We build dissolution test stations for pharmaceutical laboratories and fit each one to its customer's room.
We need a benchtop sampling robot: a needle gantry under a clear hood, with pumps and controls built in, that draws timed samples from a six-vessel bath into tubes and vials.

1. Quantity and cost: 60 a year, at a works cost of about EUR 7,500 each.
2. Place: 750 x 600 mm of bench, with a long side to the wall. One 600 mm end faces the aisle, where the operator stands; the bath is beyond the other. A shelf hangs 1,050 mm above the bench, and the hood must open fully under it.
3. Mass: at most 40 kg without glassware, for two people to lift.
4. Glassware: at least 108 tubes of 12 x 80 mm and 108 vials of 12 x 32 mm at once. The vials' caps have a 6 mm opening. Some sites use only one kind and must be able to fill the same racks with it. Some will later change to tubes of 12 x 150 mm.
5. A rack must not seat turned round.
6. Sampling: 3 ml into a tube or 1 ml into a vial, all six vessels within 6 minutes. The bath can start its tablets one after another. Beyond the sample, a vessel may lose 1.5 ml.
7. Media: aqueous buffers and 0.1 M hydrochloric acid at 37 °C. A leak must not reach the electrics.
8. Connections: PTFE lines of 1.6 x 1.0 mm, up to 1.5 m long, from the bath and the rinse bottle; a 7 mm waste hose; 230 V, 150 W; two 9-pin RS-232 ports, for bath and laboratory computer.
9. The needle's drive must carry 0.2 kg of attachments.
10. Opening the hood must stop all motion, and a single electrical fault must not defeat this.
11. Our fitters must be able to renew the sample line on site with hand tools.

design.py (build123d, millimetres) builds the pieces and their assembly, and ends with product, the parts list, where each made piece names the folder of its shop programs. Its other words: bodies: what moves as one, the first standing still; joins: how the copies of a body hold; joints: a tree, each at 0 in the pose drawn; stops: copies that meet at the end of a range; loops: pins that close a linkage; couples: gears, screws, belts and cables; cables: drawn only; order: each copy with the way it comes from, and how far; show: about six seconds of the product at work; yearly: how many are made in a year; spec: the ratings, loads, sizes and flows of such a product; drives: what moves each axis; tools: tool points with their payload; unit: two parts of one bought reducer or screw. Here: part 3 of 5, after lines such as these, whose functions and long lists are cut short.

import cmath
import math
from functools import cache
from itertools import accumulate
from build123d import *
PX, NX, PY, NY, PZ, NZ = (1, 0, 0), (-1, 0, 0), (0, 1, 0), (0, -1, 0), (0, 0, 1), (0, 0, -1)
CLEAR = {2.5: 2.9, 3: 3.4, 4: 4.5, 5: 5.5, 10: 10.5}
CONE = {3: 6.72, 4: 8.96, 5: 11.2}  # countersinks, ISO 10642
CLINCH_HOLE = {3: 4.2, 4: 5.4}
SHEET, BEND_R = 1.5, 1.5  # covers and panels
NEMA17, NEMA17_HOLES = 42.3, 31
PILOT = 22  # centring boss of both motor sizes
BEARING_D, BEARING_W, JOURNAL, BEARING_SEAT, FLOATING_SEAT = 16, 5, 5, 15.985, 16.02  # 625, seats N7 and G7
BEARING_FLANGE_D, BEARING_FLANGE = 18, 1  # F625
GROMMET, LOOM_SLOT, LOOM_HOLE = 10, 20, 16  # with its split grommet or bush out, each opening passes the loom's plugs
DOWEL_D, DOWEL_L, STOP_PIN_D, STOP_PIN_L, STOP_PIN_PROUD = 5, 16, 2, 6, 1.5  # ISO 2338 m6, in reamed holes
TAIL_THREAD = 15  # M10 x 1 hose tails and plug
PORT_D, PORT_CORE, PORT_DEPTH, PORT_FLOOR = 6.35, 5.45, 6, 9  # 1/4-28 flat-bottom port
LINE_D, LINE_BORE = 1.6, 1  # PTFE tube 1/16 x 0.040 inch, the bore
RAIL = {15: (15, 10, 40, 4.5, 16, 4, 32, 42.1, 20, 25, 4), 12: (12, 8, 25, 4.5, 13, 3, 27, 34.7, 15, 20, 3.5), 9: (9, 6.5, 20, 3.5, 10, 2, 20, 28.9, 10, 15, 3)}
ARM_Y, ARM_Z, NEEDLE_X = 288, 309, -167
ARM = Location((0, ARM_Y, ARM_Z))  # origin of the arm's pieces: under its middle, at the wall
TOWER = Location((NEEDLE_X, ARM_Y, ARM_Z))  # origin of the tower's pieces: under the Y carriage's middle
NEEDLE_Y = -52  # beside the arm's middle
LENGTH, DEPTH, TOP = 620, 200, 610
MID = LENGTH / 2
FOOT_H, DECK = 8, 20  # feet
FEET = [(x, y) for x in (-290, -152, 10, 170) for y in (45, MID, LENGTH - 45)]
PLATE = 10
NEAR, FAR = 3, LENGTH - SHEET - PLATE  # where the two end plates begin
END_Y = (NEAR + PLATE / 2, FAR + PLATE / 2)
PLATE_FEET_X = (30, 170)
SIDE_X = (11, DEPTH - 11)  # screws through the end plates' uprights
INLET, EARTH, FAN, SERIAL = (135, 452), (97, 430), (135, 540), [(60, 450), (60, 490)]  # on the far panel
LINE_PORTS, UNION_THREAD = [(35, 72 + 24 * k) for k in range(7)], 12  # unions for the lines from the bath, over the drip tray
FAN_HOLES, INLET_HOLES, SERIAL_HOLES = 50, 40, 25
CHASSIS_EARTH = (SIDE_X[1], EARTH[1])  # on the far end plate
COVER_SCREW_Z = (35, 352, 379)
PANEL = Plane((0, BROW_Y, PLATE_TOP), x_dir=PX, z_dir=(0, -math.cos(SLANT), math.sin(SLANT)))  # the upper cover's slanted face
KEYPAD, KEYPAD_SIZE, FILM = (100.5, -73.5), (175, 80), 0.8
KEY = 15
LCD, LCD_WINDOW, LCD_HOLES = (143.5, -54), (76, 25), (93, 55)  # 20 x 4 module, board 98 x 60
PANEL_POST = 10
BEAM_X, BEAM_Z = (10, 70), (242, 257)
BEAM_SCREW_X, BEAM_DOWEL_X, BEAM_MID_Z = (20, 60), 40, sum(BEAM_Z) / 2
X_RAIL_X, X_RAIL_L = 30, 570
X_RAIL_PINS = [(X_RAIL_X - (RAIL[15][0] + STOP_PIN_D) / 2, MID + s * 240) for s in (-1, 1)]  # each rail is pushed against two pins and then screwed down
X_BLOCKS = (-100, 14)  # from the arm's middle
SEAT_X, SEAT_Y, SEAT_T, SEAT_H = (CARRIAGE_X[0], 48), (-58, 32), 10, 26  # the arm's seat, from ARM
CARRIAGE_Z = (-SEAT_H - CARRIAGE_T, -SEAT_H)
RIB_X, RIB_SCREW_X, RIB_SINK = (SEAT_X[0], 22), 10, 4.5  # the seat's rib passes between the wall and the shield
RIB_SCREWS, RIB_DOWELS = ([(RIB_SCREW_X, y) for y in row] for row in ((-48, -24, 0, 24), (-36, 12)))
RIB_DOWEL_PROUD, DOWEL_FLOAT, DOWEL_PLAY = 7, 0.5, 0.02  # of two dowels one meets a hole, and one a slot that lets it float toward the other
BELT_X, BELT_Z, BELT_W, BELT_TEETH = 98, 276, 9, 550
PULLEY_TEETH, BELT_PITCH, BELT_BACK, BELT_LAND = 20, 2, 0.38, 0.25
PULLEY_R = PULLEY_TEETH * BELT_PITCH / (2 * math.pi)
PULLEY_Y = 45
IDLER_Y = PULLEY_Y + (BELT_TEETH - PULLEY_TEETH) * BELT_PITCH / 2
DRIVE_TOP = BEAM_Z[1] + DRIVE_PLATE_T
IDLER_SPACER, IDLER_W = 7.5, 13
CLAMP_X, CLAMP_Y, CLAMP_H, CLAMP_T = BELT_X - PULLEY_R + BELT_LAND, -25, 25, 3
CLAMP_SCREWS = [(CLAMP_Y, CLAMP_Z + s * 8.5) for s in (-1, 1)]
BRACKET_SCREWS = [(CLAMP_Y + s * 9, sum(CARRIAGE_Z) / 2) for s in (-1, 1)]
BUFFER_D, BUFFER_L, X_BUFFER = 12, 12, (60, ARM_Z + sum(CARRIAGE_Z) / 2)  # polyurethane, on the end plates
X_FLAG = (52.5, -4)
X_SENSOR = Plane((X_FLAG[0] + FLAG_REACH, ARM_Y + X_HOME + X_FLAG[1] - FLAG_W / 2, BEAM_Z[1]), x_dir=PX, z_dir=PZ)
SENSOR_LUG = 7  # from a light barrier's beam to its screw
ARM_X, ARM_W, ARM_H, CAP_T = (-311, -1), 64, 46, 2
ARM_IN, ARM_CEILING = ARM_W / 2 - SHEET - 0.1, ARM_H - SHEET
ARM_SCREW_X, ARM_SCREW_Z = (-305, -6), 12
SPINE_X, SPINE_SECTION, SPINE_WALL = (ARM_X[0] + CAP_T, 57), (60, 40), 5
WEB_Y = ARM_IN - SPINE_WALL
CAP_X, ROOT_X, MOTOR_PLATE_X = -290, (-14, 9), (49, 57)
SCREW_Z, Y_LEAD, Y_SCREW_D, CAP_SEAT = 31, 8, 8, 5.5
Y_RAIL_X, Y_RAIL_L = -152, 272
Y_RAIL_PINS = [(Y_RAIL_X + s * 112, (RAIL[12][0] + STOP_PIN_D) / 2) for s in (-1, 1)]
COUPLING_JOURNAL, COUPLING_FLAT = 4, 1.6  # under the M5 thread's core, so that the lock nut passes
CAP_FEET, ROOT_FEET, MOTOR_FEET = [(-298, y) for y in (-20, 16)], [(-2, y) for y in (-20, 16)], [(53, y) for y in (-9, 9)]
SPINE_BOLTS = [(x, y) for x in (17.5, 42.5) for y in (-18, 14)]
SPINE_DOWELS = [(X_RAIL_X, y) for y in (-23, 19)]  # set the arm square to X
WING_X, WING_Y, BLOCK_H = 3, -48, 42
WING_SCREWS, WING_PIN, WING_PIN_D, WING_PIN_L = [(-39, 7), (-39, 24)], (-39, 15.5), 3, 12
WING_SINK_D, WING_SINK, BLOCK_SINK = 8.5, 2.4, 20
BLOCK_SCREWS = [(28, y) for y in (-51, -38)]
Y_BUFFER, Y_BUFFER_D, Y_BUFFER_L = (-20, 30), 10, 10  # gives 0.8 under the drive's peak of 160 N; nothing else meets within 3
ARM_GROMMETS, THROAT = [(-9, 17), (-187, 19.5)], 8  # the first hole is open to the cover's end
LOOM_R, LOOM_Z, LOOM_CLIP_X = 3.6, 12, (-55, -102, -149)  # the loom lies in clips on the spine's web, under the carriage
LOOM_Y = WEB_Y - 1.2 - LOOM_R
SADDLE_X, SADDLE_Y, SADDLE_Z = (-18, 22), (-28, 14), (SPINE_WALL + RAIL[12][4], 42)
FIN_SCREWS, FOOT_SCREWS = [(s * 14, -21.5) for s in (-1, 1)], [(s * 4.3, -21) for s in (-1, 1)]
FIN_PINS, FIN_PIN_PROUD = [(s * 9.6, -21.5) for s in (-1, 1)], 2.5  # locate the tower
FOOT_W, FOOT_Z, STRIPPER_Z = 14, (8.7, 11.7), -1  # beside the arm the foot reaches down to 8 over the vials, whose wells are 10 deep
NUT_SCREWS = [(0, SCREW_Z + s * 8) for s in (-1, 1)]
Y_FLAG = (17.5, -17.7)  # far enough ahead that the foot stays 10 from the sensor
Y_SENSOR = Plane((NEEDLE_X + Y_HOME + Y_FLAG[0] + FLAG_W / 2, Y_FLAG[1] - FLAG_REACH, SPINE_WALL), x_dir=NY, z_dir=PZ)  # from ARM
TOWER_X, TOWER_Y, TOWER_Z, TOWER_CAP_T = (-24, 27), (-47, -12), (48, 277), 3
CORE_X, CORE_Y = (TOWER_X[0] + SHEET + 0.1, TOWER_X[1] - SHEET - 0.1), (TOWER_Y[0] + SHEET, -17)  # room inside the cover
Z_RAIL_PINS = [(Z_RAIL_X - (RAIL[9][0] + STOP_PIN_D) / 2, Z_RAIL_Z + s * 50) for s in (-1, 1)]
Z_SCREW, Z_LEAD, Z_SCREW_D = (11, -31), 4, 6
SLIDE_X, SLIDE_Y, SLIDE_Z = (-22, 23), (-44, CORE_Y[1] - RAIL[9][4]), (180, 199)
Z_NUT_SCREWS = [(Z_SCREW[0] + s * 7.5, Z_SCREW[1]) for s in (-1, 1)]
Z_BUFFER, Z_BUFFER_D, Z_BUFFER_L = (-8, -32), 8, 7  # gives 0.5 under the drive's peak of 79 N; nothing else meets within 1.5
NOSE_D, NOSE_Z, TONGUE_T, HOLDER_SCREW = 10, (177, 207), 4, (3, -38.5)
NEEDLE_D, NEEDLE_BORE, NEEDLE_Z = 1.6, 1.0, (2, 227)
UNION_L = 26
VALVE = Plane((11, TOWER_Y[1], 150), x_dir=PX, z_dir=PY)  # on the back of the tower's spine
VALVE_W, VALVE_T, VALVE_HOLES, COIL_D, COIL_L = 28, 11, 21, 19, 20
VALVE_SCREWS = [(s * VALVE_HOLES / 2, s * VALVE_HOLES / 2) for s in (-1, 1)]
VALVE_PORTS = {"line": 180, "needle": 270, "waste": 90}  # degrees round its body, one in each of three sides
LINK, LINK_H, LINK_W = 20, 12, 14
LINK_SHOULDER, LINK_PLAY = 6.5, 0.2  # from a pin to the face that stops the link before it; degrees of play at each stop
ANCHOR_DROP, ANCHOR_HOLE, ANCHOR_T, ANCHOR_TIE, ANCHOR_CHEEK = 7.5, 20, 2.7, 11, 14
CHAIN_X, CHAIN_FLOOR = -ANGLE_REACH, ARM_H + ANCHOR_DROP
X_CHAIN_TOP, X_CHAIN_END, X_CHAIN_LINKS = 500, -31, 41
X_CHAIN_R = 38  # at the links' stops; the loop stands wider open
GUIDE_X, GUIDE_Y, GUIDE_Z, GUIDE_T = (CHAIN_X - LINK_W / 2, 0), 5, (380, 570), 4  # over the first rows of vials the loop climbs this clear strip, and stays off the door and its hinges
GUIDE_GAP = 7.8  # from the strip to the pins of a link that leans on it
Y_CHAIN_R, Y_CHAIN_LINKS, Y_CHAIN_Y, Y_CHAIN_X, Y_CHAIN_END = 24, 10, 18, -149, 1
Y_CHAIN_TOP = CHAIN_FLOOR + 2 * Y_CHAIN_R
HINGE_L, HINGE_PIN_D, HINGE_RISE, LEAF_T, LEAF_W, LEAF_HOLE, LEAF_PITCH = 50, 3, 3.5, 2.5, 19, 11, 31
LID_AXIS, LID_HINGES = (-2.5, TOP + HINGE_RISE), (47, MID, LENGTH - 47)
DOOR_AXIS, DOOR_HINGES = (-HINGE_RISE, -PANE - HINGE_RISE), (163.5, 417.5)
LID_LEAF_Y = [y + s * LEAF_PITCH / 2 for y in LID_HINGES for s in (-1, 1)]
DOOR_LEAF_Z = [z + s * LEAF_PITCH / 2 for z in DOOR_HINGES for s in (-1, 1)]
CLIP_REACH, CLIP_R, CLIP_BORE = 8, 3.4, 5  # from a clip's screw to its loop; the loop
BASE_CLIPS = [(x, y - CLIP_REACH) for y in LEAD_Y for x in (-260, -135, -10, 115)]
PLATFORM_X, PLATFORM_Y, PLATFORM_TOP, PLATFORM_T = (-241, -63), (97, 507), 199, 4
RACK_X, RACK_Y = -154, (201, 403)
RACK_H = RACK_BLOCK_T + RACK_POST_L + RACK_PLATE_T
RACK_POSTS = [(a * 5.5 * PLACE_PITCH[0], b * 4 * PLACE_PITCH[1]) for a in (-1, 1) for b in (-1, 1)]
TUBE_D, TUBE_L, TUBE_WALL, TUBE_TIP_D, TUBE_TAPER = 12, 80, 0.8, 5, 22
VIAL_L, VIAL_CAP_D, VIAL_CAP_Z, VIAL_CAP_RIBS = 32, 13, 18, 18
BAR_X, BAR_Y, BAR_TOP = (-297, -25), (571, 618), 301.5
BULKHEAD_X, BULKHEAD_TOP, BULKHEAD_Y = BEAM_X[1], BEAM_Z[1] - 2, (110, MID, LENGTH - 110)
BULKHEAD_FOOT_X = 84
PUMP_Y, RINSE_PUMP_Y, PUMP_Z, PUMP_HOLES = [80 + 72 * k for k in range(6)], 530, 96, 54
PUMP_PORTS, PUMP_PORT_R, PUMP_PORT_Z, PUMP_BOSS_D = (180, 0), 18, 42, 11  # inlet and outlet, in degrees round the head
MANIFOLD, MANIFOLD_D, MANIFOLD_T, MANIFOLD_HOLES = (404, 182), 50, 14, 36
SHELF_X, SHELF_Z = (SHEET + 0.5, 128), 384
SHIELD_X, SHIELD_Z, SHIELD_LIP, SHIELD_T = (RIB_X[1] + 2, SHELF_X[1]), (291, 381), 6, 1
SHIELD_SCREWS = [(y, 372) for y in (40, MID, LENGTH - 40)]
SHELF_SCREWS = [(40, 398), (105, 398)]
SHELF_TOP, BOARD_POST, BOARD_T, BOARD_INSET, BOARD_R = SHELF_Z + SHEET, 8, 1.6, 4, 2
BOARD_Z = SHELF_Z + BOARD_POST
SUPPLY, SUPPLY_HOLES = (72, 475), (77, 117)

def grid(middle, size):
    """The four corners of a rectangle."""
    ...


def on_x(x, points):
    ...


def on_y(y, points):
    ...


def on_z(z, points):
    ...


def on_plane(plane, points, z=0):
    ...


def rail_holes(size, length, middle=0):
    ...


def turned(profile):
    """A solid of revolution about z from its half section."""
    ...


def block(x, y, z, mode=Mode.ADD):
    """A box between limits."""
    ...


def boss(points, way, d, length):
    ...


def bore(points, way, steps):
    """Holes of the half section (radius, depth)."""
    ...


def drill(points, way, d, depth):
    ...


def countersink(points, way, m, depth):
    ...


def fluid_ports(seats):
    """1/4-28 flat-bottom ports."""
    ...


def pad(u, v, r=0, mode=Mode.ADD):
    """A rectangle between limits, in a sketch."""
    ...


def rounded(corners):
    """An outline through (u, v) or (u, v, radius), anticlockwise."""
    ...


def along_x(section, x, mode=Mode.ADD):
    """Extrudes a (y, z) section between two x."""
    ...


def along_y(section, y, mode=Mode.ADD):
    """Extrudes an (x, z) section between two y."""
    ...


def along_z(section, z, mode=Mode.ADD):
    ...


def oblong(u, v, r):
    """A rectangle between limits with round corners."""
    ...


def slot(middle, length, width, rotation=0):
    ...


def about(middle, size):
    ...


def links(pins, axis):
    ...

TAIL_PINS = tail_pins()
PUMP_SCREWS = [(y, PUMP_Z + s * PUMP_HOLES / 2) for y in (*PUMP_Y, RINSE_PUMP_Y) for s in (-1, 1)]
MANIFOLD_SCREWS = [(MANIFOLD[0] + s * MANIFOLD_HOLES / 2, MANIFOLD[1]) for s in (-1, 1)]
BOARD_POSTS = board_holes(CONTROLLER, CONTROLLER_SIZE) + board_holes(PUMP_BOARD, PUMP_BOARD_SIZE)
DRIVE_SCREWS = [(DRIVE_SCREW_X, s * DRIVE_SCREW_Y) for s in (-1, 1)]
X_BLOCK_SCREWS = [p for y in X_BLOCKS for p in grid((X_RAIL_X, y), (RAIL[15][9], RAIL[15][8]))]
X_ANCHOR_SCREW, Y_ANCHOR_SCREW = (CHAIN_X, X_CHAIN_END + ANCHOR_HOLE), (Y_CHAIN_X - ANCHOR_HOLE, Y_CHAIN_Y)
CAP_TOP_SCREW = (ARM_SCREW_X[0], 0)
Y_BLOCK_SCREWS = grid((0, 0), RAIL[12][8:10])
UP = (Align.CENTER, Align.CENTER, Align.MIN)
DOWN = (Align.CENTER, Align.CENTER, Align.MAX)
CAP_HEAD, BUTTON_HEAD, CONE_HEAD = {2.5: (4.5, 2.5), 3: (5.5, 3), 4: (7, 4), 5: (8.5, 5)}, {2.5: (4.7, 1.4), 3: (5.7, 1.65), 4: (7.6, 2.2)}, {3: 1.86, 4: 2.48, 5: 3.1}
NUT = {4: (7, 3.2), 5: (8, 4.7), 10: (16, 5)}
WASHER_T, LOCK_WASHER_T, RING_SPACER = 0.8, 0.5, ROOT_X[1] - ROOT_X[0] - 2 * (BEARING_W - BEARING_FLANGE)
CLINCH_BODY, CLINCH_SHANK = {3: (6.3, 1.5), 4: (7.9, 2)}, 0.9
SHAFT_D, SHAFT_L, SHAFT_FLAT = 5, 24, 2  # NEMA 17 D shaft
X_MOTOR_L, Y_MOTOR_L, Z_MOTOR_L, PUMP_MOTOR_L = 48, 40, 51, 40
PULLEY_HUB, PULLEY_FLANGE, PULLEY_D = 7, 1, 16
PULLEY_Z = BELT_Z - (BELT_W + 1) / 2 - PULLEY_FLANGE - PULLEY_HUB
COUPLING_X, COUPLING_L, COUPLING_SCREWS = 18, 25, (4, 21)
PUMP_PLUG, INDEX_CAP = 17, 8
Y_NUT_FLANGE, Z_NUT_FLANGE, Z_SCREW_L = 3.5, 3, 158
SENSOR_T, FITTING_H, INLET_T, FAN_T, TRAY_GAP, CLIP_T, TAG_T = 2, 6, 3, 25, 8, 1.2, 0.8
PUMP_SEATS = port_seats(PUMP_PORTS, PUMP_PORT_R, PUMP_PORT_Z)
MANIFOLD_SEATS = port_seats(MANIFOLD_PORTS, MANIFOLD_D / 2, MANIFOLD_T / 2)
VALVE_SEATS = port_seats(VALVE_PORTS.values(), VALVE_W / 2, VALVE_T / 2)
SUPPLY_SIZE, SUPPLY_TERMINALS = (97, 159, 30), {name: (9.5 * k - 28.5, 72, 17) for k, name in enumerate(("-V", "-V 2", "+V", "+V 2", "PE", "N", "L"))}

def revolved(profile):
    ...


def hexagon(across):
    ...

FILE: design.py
def keyed(profile, key, top, depth):
    """A screw from its half section, with a hexagon socket."""
    with BuildPart() as screw:
        add(turned(profile))
        along_z(hexagon(key), (top - depth, top), Mode.SUBTRACT)
    return screw.part


def shank(m, length):
    return [(0, -length), (m / 2 - 0.3, -length), (m / 2, 0.3 - length)]


@cache
def cap_screw(m, length):
    d, h = CAP_HEAD[m]
    return keyed([*shank(m, length), (m / 2, 0), (d / 2, 0), (d / 2, 0.9 * h), (d / 2 - 0.1 * h, h), (0, h)], {2.5: 2, 3: 2.5}.get(m, m - 1), h, h / 2)


@cache
def button_screw(m, length):
    d, h = BUTTON_HEAD[m]
    return keyed([*shank(m, length), (m / 2, 0), (d / 2, 0), (d / 2, 0.15 * h), (0.42 * d, 0.6 * h), (0.22 * d, h), (0, h)], {2.5: 1.5, 3: 2, 4: 2.5}[m], h, 0.65 * h)


@cache
def countersunk_screw(m, length):
    return keyed([*shank(m, length), (m / 2, -CONE_HEAD[m]), (CONE[m] / 2, 0), (0, 0)], (m + 1) / 2, 0, m / 2)


@cache
def set_screw(m, length):
    return keyed([*shank(m, length), (m / 2, 0), (0, 0)], m / 2, 0, m / 2)


@cache
def threaded_rod(m, length):
    return revolved([*shank(m, length), (m / 2, 0), (0, 0)])


@cache
def pin(d, length):
    return revolved([(0, 0), (d / 2, 0), (d / 2, length), (0, length)])


@cache
def sleeve(inside, outside, length):
    return revolved([(inside / 2, 0), (outside / 2, 0), (outside / 2, length), (inside / 2, length)])


@cache
def nut(m, collar=0):
    across, height = NUT[m]
    with BuildPart() as part:
        along_z(hexagon(across), (0, height))
        add(turned([(0, 0), (across / 2, 0), (0.6 * across, 0.1 * across), (0.6 * across, height - 0.1 * across), (across / 2, height), (0, height)]), mode=Mode.INTERSECT)
        Cylinder(0.45 * across, height + collar, align=UP)
        drill([(0, 0, 0)], PZ, m, height + collar)
    return part.part


@cache
def clinch_nut(m):
    d, h = CLINCH_BODY[m]
    return revolved([(m / 2, -CLINCH_SHANK), (CLINCH_HOLE[m] / 2, -CLINCH_SHANK), (CLINCH_HOLE[m] / 2, 0), (d / 2, 0), (d / 2, h), (m / 2, h)])


@cache
def make_grommet():
    """z = 0 is the sheet's outer face."""
    r, inside, lip = GROMMET / 2, GROMMET / 2 - 1.5, GROMMET / 2 + 1.5
    return revolved([(inside, -SHEET - 1.5), (lip, -SHEET - 1.5), (lip, -SHEET), (r, -SHEET), (r, 0), (lip, 0), (lip, 1.5), (inside, 1.5)])


@cache
def make_oval_grommet():
    """Long along x; z = 0 is the sheet's outer face."""
    with BuildPart() as grommet:
        along_z(slot((0, 0), LOOM_SLOT, GROMMET), (-SHEET, 0))
        for lip in ((-SHEET - 1.5, -SHEET), (0, 1.5)):
            along_z(slot((0, 0), LOOM_SLOT + 3, GROMMET + 3), lip)
        along_z(slot((0, 0), LOOM_SLOT - 3, GROMMET - 3), (-SHEET - 1.5, 1.5), Mode.SUBTRACT)
    return grommet.part


@cache
def make_loom_clip():
    """Its pad sticks on z = 0; the loom runs along x and is pressed in through the gap."""
    with BuildPart() as clip:
        block((-6, 6), (-5, 5), (0, 1))
        boss([(-4, 0, WEB_Y - LOOM_Y)], PX, 2 * LOOM_R + 1.8, 8)
        drill([(-4, 0, WEB_Y - LOOM_Y)], PX, 2 * LOOM_R, 8)
        block((-4, 4), (0, 5), (4, 5.5), Mode.SUBTRACT)
    return clip.part


@cache
def make_union():
    """Two tubes meet end to end in its middle, each under a nut and ferrule."""
    r, half = NEEDLE_D / 2, UNION_L / 2
    return revolved([(r, -half), (3, -half), (3, -7), (4, -7), (4, 7), (3, 7), (3, half), (r, half)])


@cache
def make_panel_union():
    """Its flange lies on z = 0; a nut and ferrule at each end."""
    with BuildPart() as union:
        add(turned([(0, -UNION_THREAD - 6), (3.5, -UNION_THREAD - 6), (3.5, -UNION_THREAD), (5, -UNION_THREAD), (5, 0), (3.5, 0), (3.5, 10), (0, 10)]))
        along_z(hexagon(14), (0, 4))
        drill([(0, 0, 10)], NZ, NEEDLE_D, UNION_THREAD + 16)
    return union.part


@cache
def make_weld_bush():
    return revolved([(0, SHEET), (2.5, SHEET), (2.5, PANEL_POST), (1.25, PANEL_POST), (1.25, PANEL_POST - 6), (0, PANEL_POST - 6)])


@cache
def make_cable_bush():
    r = LOOM_HOLE / 2
    return revolved([(r - 1.2, -5), (r + 0.04, -5), (r + 0.04, 0), (r + 1.5, 0), (r + 1.5, 1), (r - 1.2, 1)])


@cache
def make_foot():
    return revolved([(CLEAR[3] / 2, 0), (12.5, 0), (11, FOOT_H), (5, FOOT_H), (5, 3), (CLEAR[3] / 2, 3)])

@cache
def make_cable_clip():
    """Its loop runs along x, beside the screw."""
    with BuildPart() as clip:
        block((-4, 4), (-3.5, CLIP_REACH), (0, CLIP_T))
        boss([(-4, CLIP_REACH, CLIP_R)], PX, 2 * CLIP_R, 8)
        drill([(-4, CLIP_REACH, CLIP_R)], PX, CLIP_BORE, 8)
        drill([(0, 0, 0)], PZ, CLEAR[3], CLIP_T)
    return clip.part


@cache
def make_jack_screw():
    with BuildPart() as screw:
        along_z(hexagon(5), (0, 4.5))
        add(turned([*shank(3, 6), (1.5, 0), (0, 0)]))
        drill([(0, 0, 4.5)], NZ, 3, 3.5)
    return screw.part


@cache
def make_buffer(d, length):
    return revolved([*shank(3, 6), (1.5, 0), (d / 2, 0), (d / 2, length - 1), (d / 2 - 1, length), (0, length)])


@cache
def make_bumper():
    return revolved([(0, 0), (0, -Z_BUFFER_L), (Z_BUFFER_D / 2 - 0.5, -Z_BUFFER_L), (Z_BUFFER_D / 2, 0)])


def rail_section(size, play=0):
    half, height = RAIL[size][0] / 2 + play, RAIL[size][1]
    waist = half - 0.085 * size
    side = [(half, -play), (half, 0.45 * height), (waist, 0.58 * height), (waist, 0.68 * height), (half, 0.8 * height), (half, height + play)]
    return rounded(side + [(-u, v) for u, v in side[::-1]])


def make_rail(size, length):
    with BuildPart() as rail:
        along_x(rail_section(size), (-length / 2, length / 2))
        bore([(x, 0, RAIL[size][1]) for x in rail_holes(size, length)], NZ, [(3, 0), (3, RAIL[size][3]), (1.75, RAIL[size][3]), (1.75, RAIL[size][1])])
    return rail.part


@cache
def make_rail_block(size):
    top, gap, width, length, along, across, depth = RAIL[size][4:]
    with BuildPart() as carriage:
        block((-0.32 * length, 0.32 * length), (-width / 2, width / 2), (gap, top))
        block((-length / 2, length / 2), (0.4 - width / 2, width / 2 - 0.4), (gap, top - 0.5))  # end caps with wipers
        along_x(rail_section(size, 0.05), (-length / 2, length / 2), Mode.SUBTRACT)
        drill(on_z(top, grid((0, 0), (along, across))), NZ, 3, depth)
    return carriage.part


def motor_case(side, length, top=0):
    """Square body with its plug at +x."""
    half, corner = side / 2, side / 10
    along_z(rounded([(a * u, a * v) for a in (1, -1) for u, v in ((half, corner - half), (half, half - corner), (half - corner, half), (corner - half, half))]), (top - length, top))
    block((half, half + 4), (-7, 7), (top - length + 1, top - length + 8))


def make_stepper(side, length, holes, m, depth, shaft):
    """The flange's face is z = 0."""
    with BuildPart() as motor:
        motor_case(side, length)
        Cylinder(PILOT / 2, 2, align=UP)
        drill([(0, 0, 2)], NZ, shaft + 0.1, 12)
        drill(on_z(0, grid((0, 0), (holes, holes))), NZ, m, depth)
    return motor.part


@cache
def make_rotor():
    with BuildPart() as shaft:
        add(turned([(0, -9.9), (SHAFT_D / 2, -9.9), (SHAFT_D / 2, SHAFT_L - 0.3), (SHAFT_D / 2 - 0.3, SHAFT_L), (0, SHAFT_L)]))
        block((SHAFT_FLAT, SHAFT_D), (-SHAFT_D, SHAFT_D), (4, SHAFT_L), Mode.SUBTRACT)
    return shaft.part


def toothed_wheel(z):
    """Twenty teeth between two flanges, from z upward."""
    face, tip = BELT_W + 1, PULLEY_R - BELT_LAND
    with BuildSketch() as teeth:
        Circle(tip)
        with PolarLocations(tip, PULLEY_TEETH):
            Polygon((0.2, 0.8), (-0.8, 0.4), (-0.8, -0.4), (0.2, -0.8), align=None, mode=Mode.SUBTRACT)
    with BuildPart() as wheel:
        along_z(teeth.sketch, (z + PULLEY_FLANGE, z + PULLEY_FLANGE + face))
        boss([(0, 0, z), (0, 0, z + PULLEY_FLANGE + face)], PZ, PULLEY_D, PULLEY_FLANGE)
    return wheel.part


def make_pulley():
    with BuildPart() as pulley:
        add(toothed_wheel(PULLEY_HUB))
        Cylinder(PULLEY_D / 2, PULLEY_HUB, align=UP)
        drill([(0, 0, 0)], PZ, SHAFT_D, 20)
        drill([(0, 0, PULLEY_HUB / 2)], PX, 3, PULLEY_D)
    return pulley.part


def make_idler():
    with BuildPart() as idler:
        add(toothed_wheel(0.5))
        drill([(0, 0, 0)], PZ, 8.1, IDLER_W)
    return idler.part


def make_belt():
    """Round the pulley at the origin and the idler, along y."""
    span, bend = IDLER_Y - PULLEY_Y, math.pi * PULLEY_R

    def at(s, inside):
        lap, s = divmod(s, span + bend)
        angle, r = max(0, s - span) / PULLEY_R, PULLEY_R - inside
        x, y = -r * math.cos(angle), min(s, span) + r * math.sin(angle)
        return (-x, span - y) if lap % 2 else (x, y)

    tooth = [(-0.6, BELT_LAND), (-0.3, BELT_LAND + 0.7), (0.3, BELT_LAND + 0.7), (0.6, BELT_LAND)]
    with BuildSketch() as back:
        with Locations((0, span / 2)):
            SlotCenterToCenter(span, 2 * (PULLEY_R + BELT_BACK), rotation=90)
    teeth = Wire.make_polygon([at(k * BELT_PITCH + s, h) for k in range(BELT_TEETH) for s, h in tooth])
    return Solid.extrude(Face(back.wire(), [teeth]), (0, 0, BELT_W))


def make_y_lead_screw():
    """Along z as the arm's x: a journal at each end, a thread for the lock nut, and a thinner end with a flat for the coupling."""
    tip, shoulder, end = CAP_X - 7, ROOT_X[0] - BEARING_FLANGE, COUPLING_X + 13
    with BuildPart() as screw:
        add(turned([(0, tip), (JOURNAL / 2, tip), (JOURNAL / 2, CAP_X), (Y_SCREW_D / 2, CAP_X), (Y_SCREW_D / 2, shoulder), (JOURNAL / 2, shoulder),
                    (JOURNAL / 2, COUPLING_X - 0.5), (COUPLING_JOURNAL / 2, COUPLING_X), (COUPLING_JOURNAL / 2, end), (0, end)]))
        block((COUPLING_FLAT, JOURNAL), (-JOURNAL, JOURNAL), (COUPLING_X, end), Mode.SUBTRACT)
    return screw.part


@cache
def make_flanged_ring():
    """The flange's inner face is z = 0."""
    r, flange, end = BEARING_D / 2, BEARING_FLANGE_D / 2, BEARING_W - BEARING_FLANGE
    return revolved([(4.55, -BEARING_FLANGE), (flange, -BEARING_FLANGE), (flange, 0), (r, 0), (r, end), (4.55, end)])


def make_y_nut():
    with BuildPart() as part:
        add(turned([(Y_SCREW_D / 2, -14), (5.5, -14), (5.5, 0), (11, 0), (11, Y_NUT_FLANGE), (Y_SCREW_D / 2, Y_NUT_FLANGE)]))
        drill([(z - SCREW_Z, 0, 0) for y, z in NUT_SCREWS], PZ, CLEAR[3], Y_NUT_FLANGE)
    return part.part


def make_coupling():
    with BuildPart() as coupling:
        add(turned([(COUPLING_JOURNAL / 2, 0), (9.5, 0), (9.5, 8), (8.5, 8), (8.5, 17), (9.5, 17), (9.5, COUPLING_L), (SHAFT_D / 2, COUPLING_L), (SHAFT_D / 2, 8), (COUPLING_JOURNAL / 2, 8)]))
        drill([(0, 0, z) for z in COUPLING_SCREWS], PX, 4, 10)
    return coupling.part


def make_z_lead_screw():
    return revolved([(0, -9.9), (Z_SCREW_D / 2, -9.9), (Z_SCREW_D / 2, Z_SCREW_L), (0, Z_SCREW_L)])


def make_z_nut():
    with BuildPart() as part:
        along_z(oblong((-10, 10), (-6, 6), 4), (0, Z_NUT_FLANGE))
        Cylinder(4.5, 10, align=DOWN)
        drill([(0, 0, -10)], PZ, Z_SCREW_D, 10 + Z_NUT_FLANGE)
        drill([(x - Z_SCREW[0], 0, 0) for x, y in Z_NUT_SCREWS], PZ, CLEAR[2.5], Z_NUT_FLANGE)
    return part.part


@cache
def make_light_barrier():
    with BuildPart() as sensor:
        block((-6, 6), (-3, 3), (0, 10))
        block((-2, 2), (-3, 3), (2.5, 10), Mode.SUBTRACT)
        block((-3, 3), (3, SENSOR_LUG + 3.5), (0, SENSOR_T))
        drill([(0, SENSOR_LUG, 0)], PZ, 3.2, SENSOR_T)
    return sensor.part


def make_valve():
    """Stands on z = 0. Without power it joins the line to the needle."""
    with BuildPart() as valve:
        Box(VALVE_W, VALVE_W, VALVE_T, align=UP)
        Cylinder(COIL_D / 2, VALVE_T + COIL_L, align=UP)
        drill(on_z(0, VALVE_SCREWS), PZ, 3.2, VALVE_T)
        fluid_ports(VALVE_SEATS)
    return valve.part


@cache
def make_fitting():
    """1/4-28 flat-bottom nut with its ferrule."""
    with BuildPart() as fitting:
        add(turned([(0, -PORT_FLOOR), (2.4, -PORT_FLOOR), (2.4, 1 - PORT_DEPTH), (PORT_D / 2, 1 - PORT_DEPTH), (PORT_D / 2, 1), (0, 1)]))
        along_z(hexagon(7.8), (1, FITTING_H))
        drill([(0, 0, FITTING_H)], NZ, LINE_D, FITTING_H + PORT_FLOOR)
    return fitting.part


def pump_ports():
    boss([(-PUMP_PORT_R, 0, PUMP_PORT_Z)], PX, PUMP_BOSS_D, 2 * PUMP_PORT_R)
    fluid_ports(PUMP_SEATS)


def pump_flange():
    along_z(oblong((-PUMP_HOLES / 2 - 5, PUMP_HOLES / 2 + 5), (-23, 23), 4), (0, 8))
    drill([(s * PUMP_HOLES / 2, 0, 0) for s in (-1, 1)], PZ, 3, 8)


@cache
def make_pump():
    """Ceramic rotary piston pump: the head stands on z = 0, its ports point along x, the stepper lies behind, with the index sensor on its rear shaft."""
    with BuildPart() as pump:
        pump_flange()
        motor_case(NEMA17, PUMP_MOTOR_L)
        block((NEMA17 / 2, NEMA17), (-7, 7), (-PUMP_MOTOR_L, 0), Mode.SUBTRACT)
        block((PUMP_PLUG - 3.5, PUMP_PLUG + 3.5), (-7, 7), (-PUMP_MOTOR_L - 4, -PUMP_MOTOR_L))  # plug
        boss([(0, 0, -PUMP_MOTOR_L)], NZ, 24, INDEX_CAP)
        block((-2.5, 2.5), (-4, 4), (-PUMP_MOTOR_L - INDEX_CAP - 4, -PUMP_MOTOR_L - INDEX_CAP))  # the sensor's plug
        add(turned([(0, 8), (18, 8), (18, 28), (11, 30), (11, 52), (0, 52)]))
        pump_ports()
    return pump.part


def make_rinse_pump():
    """Peristaltic: at rest its rollers shut the line both ways."""
    with BuildPart() as pump:
        pump_flange()
        Cylinder(14, PUMP_MOTOR_L + 4, align=DOWN)
        block((-14, 14), (-14, 14), (8, 48))
        pump_ports()
    return pump.part


def make_manifold():
    """Its eight passages meet in the middle."""
    with BuildPart() as manifold:
        Cylinder(MANIFOLD_D / 2, MANIFOLD_T, align=UP)
        fluid_ports(MANIFOLD_SEATS)
        with Locations((0, 0, MANIFOLD_T / 2)):
            Cylinder(1.5, 1.2, mode=Mode.SUBTRACT)
        with Locations(*MANIFOLD_SEATS):
            Cylinder(LINE_BORE / 2, MANIFOLD_D / 2 - 1.2, align=DOWN, mode=Mode.SUBTRACT)
        drill([(0, s * MANIFOLD_HOLES / 2, 0) for s in (-1, 1)], PZ, 3, 8)
    return manifold.part


def make_supply():
    width, length, height = SUPPLY_SIZE
    with BuildPart() as supply:
        block((-width / 2, width / 2), (-length / 2, length / 2), (0, height))
        block((-width / 2, width / 2), (length / 2 - 17, length / 2), (1.5, height), Mode.SUBTRACT)
        block((-34, 34), (length / 2 - 17, length / 2 - 1), (0, 15))
        boss(list(SUPPLY_TERMINALS.values()), NZ, 6.5, 2)
        with Locations((0, -8, height)):
            with GridLocations(10, 0, 9, 1):
                Box(4, 120, 2, mode=Mode.SUBTRACT)  # vents
        drill(on_z(0, grid((0, 0), SUPPLY_HOLES)), PZ, 3, 3.5)
    return supply.part


def make_inlet():
    """C14 inlet with fuse drawer and switch; the flange's back is z = 0."""
    with BuildPart() as inlet:
        along_z(rounded([(15.5, -25.75, 2), (25, -4, 4), (25, 4, 4), (15.5, 25.75, 2), (-15.5, 25.75, 2), (-25, 4, 4), (-25, -4, 4), (-15.5, -25.75, 2)]), (0, INLET_T))
        along_z(oblong((-13.5, 13.5), (-23.5, 23.5), 2.3), (-24, 0))
        along_z(rounded([(-12.3, -21.8), (12.3, -21.8), (12.3, -10.2), (7.3, -5.2), (-7.3, -5.2), (-12.3, -10.2)]), (-13.5, INLET_T), Mode.SUBTRACT)
        with Locations((-7, -15.5, -13.5), (7, -15.5, -13.5), (0, -11.5, -13.5)):
            Box(2, 4, 15, align=UP)
        with Locations((-4, 14, -24), (4, 14, -24), (0, -11.5, -24)):
            Box(0.8, 4.8, 8, align=DOWN)
        block((-9, 9), (8, 20), (INLET_T, INLET_T + 3))  # rocker
        block((-12, 12), (-3.5, 4), (INLET_T, INLET_T + 0.5))  # fuse drawer
        countersink([(s * INLET_HOLES / 2, 0, INLET_T) for s in (-1, 1)], NZ, 3, INLET_T)
    return inlet.part


def make_fan():
    with BuildPart() as fan:
        along_z(oblong((-30, 30), (-30, 30), 4), (0, FAN_T))
        drill([(0, 0, 0)], PZ, 57, FAN_T)
        drill(on_z(0, grid((0, 0), (FAN_HOLES, FAN_HOLES))), PZ, 4.3, FAN_T)
        Cylinder(15.5, FAN_T - 0.5, align=UP)
        with PolarLocations(22, 3, 30):
            Box(15, 3.5, 3, align=UP)  # struts
        with Locations((0, 0, 14)):
            with PolarLocations(21, 7):
                Box(13, 20, 1, rotation=(55, 0, 0))  # blades
    return fan.part


@cache
def make_serial_socket():
    """D-sub 9 behind the panel's inner face, z = 0."""
    with BuildPart() as socket:
        along_z(oblong((-15.4, 15.4), (-6.25, 6.25), 1), (0, 1))
        along_z(rounded([(-7.3, -4, 2), (7.3, -4, 2), (8.6, 4, 2), (-8.6, 4, 2)]), (-6, 0))
        block((-9, 9), (-5, 5), (1, 9))
        boss([(s * SERIAL_HOLES / 2, 0, 1) for s in (-1, 1)], PZ, 5, 5)
        drill([(s * SERIAL_HOLES / 2, 0, 0) for s in (-1, 1)], PZ, 3, 6)
    return socket.part


@cache
def make_earth_tag():
    with BuildPart() as tag:
        Cylinder(4, TAG_T, align=UP)
        block((-2, 2), (0, 10), (0, TAG_T))
        block((-2, 2), (10, 18), (0, 4))
        drill([(0, 0, 0)], PZ, 4.3, TAG_T)
    return tag.part


def make_lcd():
    """20 x 4 module; its board's front face is z = 0."""
    with BuildPart() as module:
        block((-49, 49), (-30, 30), (-BOARD_T, 0))
        block((-48.4, 48.4), (-19.75, 19.75), (0, 7.6))
        block(*about((0, 0), LCD_WINDOW), (7.1, 7.6), Mode.SUBTRACT)
        drill(on_z(0, grid((0, 0), LCD_HOLES)), NZ, 3, BOARD_T)
    return module.part


def make_lcd_screen():
    with BuildPart() as screen:
        block(*about((0, 0), LCD_WINDOW), (7.1, 7.6))
    return screen.part


def make_keypad():
    with BuildPart() as film:
        with BuildSketch():
            pad(*about(KEYPAD, KEYPAD_SIZE), 6)
            pad(*about(LCD, LCD_WINDOW), 0.5, Mode.SUBTRACT)
        extrude(amount=FILM)
    return film.part


@cache
def make_key():
    with BuildPart() as key:
        along_z(oblong(*about((0, 0), (KEY, KEY)), 3), (FILM, FILM + 0.5))
    return key.part


def leaf(knuckles):
    """Half of a hinge about z; it lies on y = -HINGE_RISE and reaches along x."""
    under = (-HINGE_RISE, LEAF_T - HINGE_RISE)
    with BuildPart() as half:
        along_y(rounded([(3.4, -HINGE_L / 2), (LEAF_W, -HINGE_L / 2, 8), (LEAF_W, HINGE_L / 2, 8), (3.4, HINGE_L / 2)]), under)
        for low, high in knuckles:
            block((0, 3.4), under, (low, high))
            boss([(0, 0, low)], PZ, 6.5, high - low)
        countersink([(LEAF_HOLE, under[1], s * LEAF_PITCH / 2) for s in (-1, 1)], NY, 4, LEAF_T)
    return half.part


@cache
def make_fixed_leaf():
    with BuildPart() as half:
        add(leaf([(-HINGE_L / 2, -HINGE_L / 4 - 0.1), (HINGE_L / 4 + 0.1, HINGE_L / 2)]))
        Cylinder(HINGE_PIN_D / 2, HINGE_L, mode=Mode.SUBTRACT)
    return half.part


@cache
def make_hinge_pin():
    with BuildPart() as pin:
        Cylinder(HINGE_PIN_D / 2, HINGE_L)
        chamfer(pin.edges().filter_by(GeomType.CIRCLE), 0.3)
    return pin.part


@cache
def make_moving_leaf():
    with BuildPart() as half:
        add(leaf([(-HINGE_L / 4, HINGE_L / 4)]))
        Cylinder(HINGE_PIN_D / 2 + 0.05, HINGE_L, mode=Mode.SUBTRACT)
    return half.part


@cache
def make_thumb_screw():
    with BuildPart() as screw:
        add(turned([*shank(4, 12), (2, 0), (7, 0), (7, 2), (3, 3), (3, 9), (9.5, 10), (9.5, 18.5), (7.5, 20), (0, 20.5)]))
        with Locations((0, 0, 9)):
            with PolarLocations(9.9, 18):
                Cylinder(1.1, 12, align=UP, mode=Mode.SUBTRACT)
    return screw.part


def make_knob_stem():
    return revolved([*shank(5, 35), (2.5, 0), (8, 0), (8, 11), (9.5, 11), (9.5, 13), (5, 13), (5, 16), (0, 16)])


def make_hexagon_knob():
    with BuildPart() as knob:
        along_z(hexagon(23.5), (16, 23))
        fillet(knob.edges().filter_by(Axis.Z), 1.5)
    return knob.part


def make_small_knob():
    return revolved([*shank(4, 10), (2, 0), (5.5, 0), (5.5, 8.5), (5, 9), (0, 9)])


def make_drain_plug():
    with BuildPart() as plug:
        add(turned([*shank(10, TAIL_THREAD), (5, 0), (7, 0), (7, 2.5), (6.5, 3), (0, 3)]))
        along_z(hexagon(6), (3, 9))
    return plug.part


def make_hose_tail():
    with BuildPart() as tail:
        add(turned([(0, -TAIL_THREAD), (5, -TAIL_THREAD), (5, 0), (3.5, 0), (3.5, 12), (4.2, 12), (3.3, 20), (0, 20)]))
        along_z(hexagon(13), (0, 5))
        drill([(0, 0, -TAIL_THREAD)], PZ, 5, TAIL_THREAD + 20)
    return tail.part


@cache
def make_tube():
    with BuildPart() as tube:
        with BuildSketch(Plane.XZ):
            for inset, mode in ((0, Mode.ADD), (TUBE_WALL, Mode.SUBTRACT)):
                r, tip = TUBE_D / 2 - inset, (TUBE_TIP_D / 2 - inset, inset)
                with BuildLine():
                    Polyline(tip, (0, inset), (0, TUBE_L), (r, TUBE_L), (r, TUBE_TAPER))
                    TangentArc((r, TUBE_TAPER), tip, tangent=(0, -1))
                make_face(mode=mode)
        revolve(axis=Axis.Z)
    return tube.part


@cache
def make_vial():
    r, cap = TUBE_D / 2, VIAL_CAP_D / 2
    with BuildPart() as vial:
        add(turned([(0, 0), (r, 0), (r, VIAL_CAP_Z), (cap, VIAL_CAP_Z), (cap, VIAL_L - 0.5), (cap - 0.5, VIAL_L), (3.5, VIAL_L), (3, VIAL_L - 0.5), (3, 20), (r - 1, 17), (r - 1, 1), (0, 1)]))
        with Locations((0, 0, VIAL_CAP_Z)):
            with PolarLocations(cap + 0.3, VIAL_CAP_RIBS):
                Box(0.8, 0.8, VIAL_L - VIAL_CAP_Z, rotation=(0, 0, 45), align=UP, mode=Mode.SUBTRACT)
    return vial.part


# ---------------------------------------------------------------- energy chain: a link reaches from its pins at x = 0 to its eyes
INNER_PLATE, OUTER_PLATE, LINK_PIN = (4.2, 5.2), (5.35, LINK_W / 2), 4
LINK_SKIN, SKIN_R = (LINK_W / 2 - 0.6, LINK_W / 2), 8.9  # the outer plate's face closes the eye, and its round end covers the stops
LINK_ROOM, LINK_BAR = 4.8, (4, LINK - 4)  # half the height inside a link; where its bars begin and end


def link_bend(radius):
    """Degrees between a link's two stops: straight, and on the chain's bend radius."""
    return -LINK_PLAY, 2 * math.degrees(math.asin(LINK / 2 / radius)) + LINK_PLAY


def link_plates(x, reach, z, stops=()):
    """A pair of side plates about x, that reach to a second x. Their end is round, or has a flat for each stop, which the next link's shoulder meets."""
    half, flats = LINK_H / 2, []
    for angle, y in zip(map(math.radians, stops), (-half, half)):
        flats.append([(x + (LINK_SHOULDER - y * math.sin(angle)) / math.cos(angle), y), (x + LINK_SHOULDER * math.cos(angle), LINK_SHOULDER * math.sin(angle))])
    with BuildSketch() as plate:
        if stops:
            Polygon((reach, -half), *flats[0], *flats[1][::-1], (reach, half), align=None)
        else:
            pad(sorted((x, reach)), (-half, half))
            with Locations((x, 0)):
                Circle(half)
    with BuildPart() as pair:
        along_z(plate.sketch, z)
        if z == INNER_PLATE:
            boss([(x, 0, z[1])], PZ, LINK_PIN, LINK_SKIN[0] - 0.1 - z[1])
        else:
            if stops:
                with BuildSketch(Plane.XY.offset(LINK_SKIN[0])):
                    pad((x, x + SKIN_R), (-half, half))
                    with Locations((x, 0)):
                        Circle(SKIN_R, mode=Mode.INTERSECT)
                extrude(amount=LINK_SKIN[1] - LINK_SKIN[0])
            drill([(x, 0, 0)], PZ, LINK_PIN + 0.2, LINK_SKIN[0])
        mirror(about=Plane.XY)
    return pair.part


def skin_relief():
    """Room for the round ends of the link before."""
    for s in (-1, 1):
        drill([(0, 0, s * (LINK_SKIN[0] - 0.1))], (0, 0, s), 2 * SKIN_R + 0.4, 1)


def link_body(radius):
    """Its stops carry the straight runs, and keep the loop open. It bends toward +y."""
    with BuildPart() as link:
        block((LINK_SHOULDER, LINK - LINK_SHOULDER), (-LINK_H / 2, LINK_H / 2), (-LINK_W / 2, LINK_W / 2))
        block(LINK_BAR, (-LINK_H / 2, LINK_H / 2), (-4, 4))
        block((0, LINK), (-LINK_ROOM, LINK_ROOM), (-INNER_PLATE[0], INNER_PLATE[0]), Mode.SUBTRACT)
        skin_relief()
        add(link_plates(0, LINK_SHOULDER, INNER_PLATE))
        add(link_plates(LINK, LINK - LINK_SHOULDER, OUTER_PLATE, link_bend(radius)))
    return link.part


@cache
def make_link(radius):
    with BuildPart() as link:
        add(link_body(radius))
        block((0, LINK), (-LINK_H / 2, 0), (-0.25, 0.25), Mode.SUBTRACT)  # the outer bar is split and springy: finished leads are pressed in
    return link.part


@cache
def make_open_link():
    """Without its inner bar."""
    with BuildPart() as link:
        add(link_body(X_CHAIN_R))
        block((0, LINK), (0, LINK_H / 2), (-INNER_PLATE[0], INNER_PLATE[0]), Mode.SUBTRACT)
    return link.part


@cache
def make_mounting_link():
    """Without its outer bar; the inner one is a pad for a screw, with a tie beside it."""
    tie = (LINK_BAR[1] - 2.5, LINK_BAR[1])
    with BuildPart() as link:
        add(link_body(X_CHAIN_R))
        block((0, LINK), (-LINK_H / 2, 0), (-INNER_PLATE[0], INNER_PLATE[0]), Mode.SUBTRACT)
        block(LINK_BAR, (LINK_ROOM, ANCHOR_DROP), (-4, 4))
        block(tie, (-LINK_ROOM, LINK_ROOM), (-4, 4))
        drill([(tie[0], 0, 0)], PX, 2 * LOOM_R, tie[1] - tie[0])
        drill([(LINK / 2, LINK_ROOM, 0)], PY, CLEAR[3], ANCHOR_T)
    return link.part


@cache
def make_anchor(plates):
    """A chain's end: its tongue reaches along x and lies on y = -ANCHOR_DROP."""
    with BuildPart() as anchor:
        block((LINK_SHOULDER, ANCHOR_HOLE + 6), (-ANCHOR_DROP, ANCHOR_T - ANCHOR_DROP), (-LINK_W / 2, LINK_W / 2))
        add(link_plates(0, ANCHOR_CHEEK, plates))
        for s in (-1, 1):
            block((LINK_SHOULDER, ANCHOR_CHEEK), (-LINK_H / 2, LINK_H / 2), [s * z for z in OUTER_PLATE])  # shoulders
        if plates == INNER_PLATE:
            skin_relief()
        boss([(ANCHOR_TIE - 1.25, 0, 0)], PX, 10, 2.5)  # the tie that holds the loom
        drill([(ANCHOR_TIE - 1.25, 0, 0)], PX, 2 * LOOM_R, 2.5)
        drill([(ANCHOR_HOLE, -ANCHOR_DROP, 0)], PY, CLEAR[3], ANCHOR_T)
    return anchor.part


def chain_pins(start, end, count, guide=math.inf, tightest=0):
    """Pins (u, v) of a chain that leaves start toward +u, turns through a half circle and comes back to end. A loop that meets the guide tightens its corners, and then climbs."""
    side, height = math.copysign(1, end[1] - start[1]), abs(end[1] - start[1])

    def course(reach):
        """The first heading, and each stretch's length and radius."""
        spare = max(reach - guide, 0)
        r = max(height / 2 - spare, tightest)
        climb = spare - (height / 2 - r)
        corner = complex(reach - spare - r - start[0], r - climb)
        heading = cmath.phase(corner) - math.asin(r / abs(corner))
        return heading, [(math.sqrt(abs(corner) ** 2 - r * r), 0), (r * (math.pi / 2 - heading), r), (height - 2 * r + climb, 0), (r * math.pi / 2, r), (math.inf, 0)]

    def at(s, heading, stretches):
        point = 0
        for length, r in stretches:
            step = min(s, length)
            turn = step / r if r else 0
            point += cmath.rect(2 * r * math.sin(turn / 2) if r else step, heading + turn / 2)
            heading, s = heading + turn, s - step
        return (start[0] + point.real, start[1] + side * point.imag)

    reach, miss = (count * LINK + start[0] + end[0] + height * (1 - math.pi / 2)) / 2, 1
    while abs(miss) > 1e-5:
        pins, s, way = [start], 0, course(reach)
        for _ in range(count):
            s += LINK
            for _ in range(5):
                s += LINK - math.dist(pins[-1], at(s, *way))
            pins.append(at(s, *way))
        miss = end[0] - pins[-1][0]
        reach += miss / 2
    return pins


def x_chain(x=0):
    start, end = (-TAIL_PINS[-1].Y, X_CHAIN_TOP), (-ARM_Y - X_CHAIN_END - x, ARM_Z + CHAIN_FLOOR)
    return [Vector(CHAIN_X, -u, v) for u, v in chain_pins(start, end, X_CHAIN_LINKS, -GUIDE_Y - GUIDE_T - GUIDE_GAP, X_CHAIN_R + 2)]


def y_chain(y=0):
    return [Vector(u, ARM_Y + Y_CHAIN_Y, ARM_Z + v) for u, v in chain_pins((Y_CHAIN_X, CHAIN_FLOOR), (NEEDLE_X + Y_CHAIN_END + y, Y_CHAIN_TOP), Y_CHAIN_LINKS)]


def bends(pins, axis, lead):
    """Degrees by which each link is turned against the one before; the first, against lead."""
    ways = [Vector(lead), *(b - a for a, b in zip(pins, pins[1:]))]
    return [math.degrees(math.atan2(a.cross(b).dot(Vector(axis)), a.dot(b))) for a, b in zip(ways, ways[1:])]


X_PINS, Y_PINS = x_chain(), y_chain()
X_LINKS, Y_LINKS = links(X_PINS, PX), links(Y_PINS, NY)


# ================================================================ screws and other small hardware
ORIGIN = {"arm": ARM, "Y screw": ARM, "tower": TOWER, "slide": TOWER}
RAIL_SEAT = {size: RAIL[size][1] - RAIL[size][3] for size in RAIL}


def rail_screws(size, length, middle, blocks, covered):
    """The rail's holes that lie under a block, or the others."""
    return [v for v in rail_holes(size, length, middle) if covered == any(abs(v - b) < RAIL[size][7] / 2 + 3 for b in blocks)]


def rack_points(y0, flipped, z):
    return [(RACK_X + x, y0 + y, PLATFORM_TOP + (RACK_H - z if flipped else z)) for x, y in RACK_POSTS]


LID_FIXED, LID_MOVING = ([(LID_AXIS[0] + s * LEAF_HOLE, y) for y in LID_LEAF_Y] for s in (1, -1))
DOOR_MOVING, DOOR_FIXED = ([(axis - LEAF_HOLE, z) for z in DOOR_LEAF_Z] for axis in DOOR_AXIS)
LOWER_SCREWS, UPPER_SCREWS = [(x, z) for x in SIDE_X for z in COVER_SCREW_Z[:2]], [(x, COVER_SCREW_Z[2]) for x in SIDE_X]
INLET_SCREWS = [(INLET[0] + s * INLET_HOLES / 2, INLET[1]) for s in (-1, 1)]
FAN_SCREWS = grid(FAN, (FAN_HOLES, FAN_HOLES))
PANEL_IN, OUT_OF_PANEL = LENGTH - SHEET, tuple(PANEL.z_dir)
IDLER_Z, STRIP_TOP = DRIVE_TOP + IDLER_SPACER, BAR_TOP + SHEET
Z_NUT_Z = SLIDE_Z[0] - Z_NUT_FLANGE
# On the earth screw, from the panel inward: lock washer, the inlet's tag, its own nut, the tags to supply and chassis, lock washer, nut
EARTH_STACK = list(accumulate((PANEL_IN, -LOCK_WASHER_T, -TAG_T, -NUT[4][1], -TAG_T, -TAG_T, -LOCK_WASHER_T)))
PUMP_PLACES = [Location(Plane((BULKHEAD_X, y, PUMP_Z), x_dir=PZ, z_dir=NX)) for y in (*PUMP_Y, RINSE_PUMP_Y)]
MANIFOLD_PLACE = Location(Plane((BULKHEAD_X, *MANIFOLD), x_dir=PZ, z_dir=NX))
# Each fluid port takes a fitting: its body, and its mouth
PORTS = {
    "needle port": ("slide", Plane((0, NEEDLE_Y, NOSE_Z[1]))),
    **{f"{side} {k}": ("frame", Plane(place * seat)) for k, place in enumerate(PUMP_PLACES) for side, seat in zip(("suction", "delivery"), PUMP_SEATS)},
    **{f"manifold {k}": ("frame", Plane(MANIFOLD_PLACE * seat)) for k, seat in enumerate(MANIFOLD_SEATS)},
    **{f"valve {name}": ("tower", Plane(Location(VALVE) * seat)) for name, seat in zip(VALVE_PORTS, VALVE_SEATS)},
}

# use: piece, body, seats, the way it goes in. Screws on the arm, the tower, the slide and the drives are set with medium threadlocker.
HARDWARE = {
    "feet": ("Foot", "frame", on_z(FOOT_H, FEET), PZ),
    "foot screws": ("Button screw M3x10", "frame", on_z(FOOT_H - 3, FEET), PZ),
    "base clips": ("Button screw M3x8", "frame", on_z(FOOT_H - CLIP_T, BASE_CLIPS), PZ),
    "near dowel": ("Dowel", "frame", [(BEAM_DOWEL_X, NEAR + PLATE + 8, BEAM_MID_Z)], PY),
    "far dowel": ("Dowel", "frame", [(BEAM_DOWEL_X, FAR - 8, BEAM_MID_Z)], NY),
    "beam near": ("Cap screw M5x20", "frame", [(x, NEAR + 5.5, BEAM_MID_Z) for x in BEAM_SCREW_X], PY),
    "beam far": ("Cap screw M5x20", "frame", [(x, FAR + PLATE - 5.5, BEAM_MID_Z) for x in BEAM_SCREW_X], NY),
    "chassis": ("Countersunk screw M5x25", "frame", on_z(FOOT_H, [(x, y) for x in PLATE_FEET_X for y in END_Y]), PZ),
    "near buffer": ("Buffer", "frame", on_y(NEAR + PLATE, [X_BUFFER]), NY),
    "far buffer": ("Buffer", "frame", on_y(FAR, [X_BUFFER]), PY),
    "chassis earth washer": ("Lock washer", "frame", on_y(FAR, [CHASSIS_EARTH]), PY),
    "chassis earth": ("Button screw M4x10", "frame", on_y(FAR - LOCK_WASHER_T - TAG_T, [CHASSIS_EARTH]), PY),
    "X rail pins": ("Stop pin", "frame", on_z(BEAM_Z[1] + STOP_PIN_PROUD - STOP_PIN_L, X_RAIL_PINS), NZ),

    "Y rail pins": ("Stop pin", "arm", on_z(SPINE_WALL + STOP_PIN_PROUD - STOP_PIN_L, Y_RAIL_PINS), NZ),
    "Z rail pins": ("Stop pin", "tower", on_y(CORE_Y[1] - STOP_PIN_PROUD + STOP_PIN_L, Z_RAIL_PINS), PY),
    "fin pins": ("Stop pin", "tower", on_z(TOWER_Z[0] - FIN_PIN_PROUD + STOP_PIN_L, FIN_PINS), PZ),
    "rib dowels": ("Dowel", "arm", on_z(RIB_DOWEL_PROUD - DOWEL_L - SEAT_H, RIB_DOWELS), NZ),
    "spine dowels": ("Dowel", "arm", on_z(1 - SEAT_T, SPINE_DOWELS), NZ),
    "wing pin": ("Wing pin", "arm", on_x(WING_X + WING_PIN_L, [WING_PIN]), PX),
    "bulkhead top": ("Button screw M4x8", "frame", [(BULKHEAD_X + SHEET, y, BEAM_MID_Z) for y in BULKHEAD_Y], NX),
    "bulkhead foot": ("Button screw M4x12", "frame", [(BULKHEAD_FOOT_X, y, DECK + SHEET) for y in BULKHEAD_Y], NZ),
    "pumps": ("Button screw M3x8", "frame", on_x(BULKHEAD_X + SHEET, PUMP_SCREWS + MANIFOLD_SCREWS), NX),
    "X rail": ("Cap screw M3x12", "frame", [(X_RAIL_X, y, BEAM_Z[1] + RAIL_SEAT[15]) for y in rail_screws(15, X_RAIL_L, MID, [ARM_Y + y for y in X_BLOCKS], False)], NZ),
    "X rail under blocks": ("Cap screw M3x12", "frame", [(X_RAIL_X, y, BEAM_Z[1] + RAIL_SEAT[15]) for y in rail_screws(15, X_RAIL_L, MID, [ARM_Y + y for y in X_BLOCKS], True)], NZ),
    "X sensor": ("Button screw M3x6", "frame", on_plane(X_SENSOR, [(0, SENSOR_LUG)], SENSOR_T), NZ),
    "X motor": ("Cap screw M3x8", "frame", on_z(DRIVE_TOP, grid((BELT_X, PULLEY_Y), (NEMA17_HOLES, NEMA17_HOLES))), NZ),
    "pulley": ("Set screw M3x6", "X rotor", [(BELT_X + PULLEY_D / 2, PULLEY_Y, PULLEY_Z + PULLEY_HUB / 2)], NX),
    "drive plates": ("Cap screw M4x12", "frame", [(x, y + dy, DRIVE_TOP) for y in (PULLEY_Y, IDLER_Y) for x, dy in DRIVE_SCREWS], NZ),
    "idler spacer": ("Idler spacer", "frame", [(BELT_X, IDLER_Y, DRIVE_TOP)], NZ),
    "idler": ("Cap screw M5x35", "frame", [(BELT_X, IDLER_Y, IDLER_Z + IDLER_W)], NZ),
    "idler nut": ("Lock nut", "frame", [(BELT_X, IDLER_Y, BEAM_Z[1])], PZ),
    "X flag": ("Button screw M3x6", "arm", on_z(CARRIAGE_Z[0] - 0.8, [X_FLAG]), PZ),
    "belt bracket": ("Cap screw M4x12", "arm", on_x(CLAMP_X - 6, BRACKET_SCREWS), NX),
    "X blocks": ("Cap screw M3x10", "arm", on_z(CARRIAGE_Z[1] - 3.5, X_BLOCK_SCREWS), NZ),
    "arm seat": ("Cap screw M4x30", "arm", on_z(-RIB_SINK, RIB_SCREWS), NZ),
    "belt clamp": ("Button screw M3x10", "arm", on_x(CLAMP_X + CLAMP_T, CLAMP_SCREWS), NX),
    "carriage block": ("Cap screw M4x30", "arm", on_z(BLOCK_H - BLOCK_SINK, BLOCK_SCREWS), NZ),
    "Y rail": ("Cap screw M3x8", "arm", [(x, 0, SPINE_WALL + RAIL_SEAT[12]) for x in rail_screws(12, Y_RAIL_L, Y_RAIL_X, [NEEDLE_X], False)], NZ),
    "Y rail under block": ("Cap screw M3x8", "arm", [(x, 0, SPINE_WALL + RAIL_SEAT[12]) for x in rail_screws(12, Y_RAIL_L, Y_RAIL_X, [NEEDLE_X], True)], NZ),
    "Y sensor": ("Button screw M3x6", "arm", on_plane(Y_SENSOR, [(0, SENSOR_LUG)], SENSOR_T), NZ),
    "root buffer": ("Y buffer", "arm", on_x(ROOT_X[0], [Y_BUFFER]), PX),
    "cap buffer": ("Y buffer", "arm", on_x(CAP_X, [Y_BUFFER]), NX),
    "root feet": ("Countersunk screw M4x12", "arm", on_z(0, ROOT_FEET), PZ),
    "motor feet": ("Countersunk screw M4x12", "arm", on_z(0, MOTOR_FEET), PZ),
    "cap feet": ("Countersunk screw M4x12", "arm", on_z(0, CAP_FEET), PZ),
    "Y flag": ("Button screw M3x6", "tower", on_z(SADDLE_Z[0] - 0.8, [Y_FLAG]), PZ),
    "Y block": ("Cap screw M3x8", "tower", on_z(SADDLE_Z[1] - 19, Y_BLOCK_SCREWS), NZ),
    "Y nut": ("Cap screw M3x8", "tower", on_x(SADDLE_X[0] - Y_NUT_FLANGE, NUT_SCREWS), PX),
    "lock nut": ("Lock nut", "Y screw", [(ROOT_X[1] + BEARING_FLANGE, 0, SCREW_Z)], NX),
    "ring spacer": ("Ring spacer", "Y screw", [(ROOT_X[0] + BEARING_W - BEARING_FLANGE, 0, SCREW_Z)], NX),
    "coupling": ("Set screw M4x6", "Y screw", [(COUPLING_X + x, 0, SCREW_Z + flat + 6) for x, flat in zip(COUPLING_SCREWS, (COUPLING_FLAT, SHAFT_FLAT))], NZ),
    "Y motor": ("Cap screw M3x8", "arm", on_x(MOTOR_PLATE_X[0] + 3.5, grid((0, SCREW_Z), (NEMA17_HOLES, NEMA17_HOLES))), PX),
    "arm cover nut": ("Clinch nut M3", "arm", on_z(ARM_CEILING, [Y_ANCHOR_SCREW]), PZ),
    "arm grommets": ("Grommet", "arm", on_z(ARM_H, ARM_GROMMETS[:1]), NZ),
    "arm cover near": ("Button screw M3x6", "arm", [(x, -ARM_W / 2, ARM_SCREW_Z) for x in ARM_SCREW_X], PY),
    "arm cover far": ("Button screw M3x6", "arm", [(x, ARM_W / 2, ARM_SCREW_Z) for x in ARM_SCREW_X], NY),
    "arm cover top": ("Button screw M3x6", "arm", on_z(ARM_H, [CAP_TOP_SCREW]), NZ),
    "guide foot": ("Cap screw M3x20", "tower", on_z(FOOT_Z[0] + 20, FOOT_SCREWS), NZ),
    "spine": ("Cap screw M4x12", "arm", on_z(SPINE_WALL, SPINE_BOLTS), NZ),
    "wing": ("Button screw M4x12", "arm", on_x(WING_X + WING_SINK, WING_SCREWS), PX),
    "shelf nuts near": ("Clinch nut M4", "frame", on_y(NEAR + PLATE + SHEET, SHELF_SCREWS), NY),
    "shelf nuts far": ("Clinch nut M4", "frame", on_y(FAR - SHEET, SHELF_SCREWS), PY),
    "shield nuts": ("Clinch nut M3", "frame", on_x(SHELF_X[1] - SHEET, SHIELD_SCREWS), PX),
    "shield": ("Button screw M3x6", "frame", on_x(SHELF_X[1] + SHIELD_T, SHIELD_SCREWS), NX),
    "board posts": ("Standoff M3x8", "frame", on_z(SHELF_Z, BOARD_POSTS), NZ),
    "boards": ("Button screw M3x6", "frame", on_z(BOARD_Z + BOARD_T, BOARD_POSTS), NZ),
    "supply": ("Button screw M3x4", "frame", on_z(SHELF_Z, grid(SUPPLY, SUPPLY_HOLES)), PZ),
    "shelf near": ("Countersunk screw M4x16", "frame", on_y(NEAR, SHELF_SCREWS), PY),
    "shelf far": ("Countersunk screw M4x16", "frame", on_y(FAR + PLATE, SHELF_SCREWS), NY),
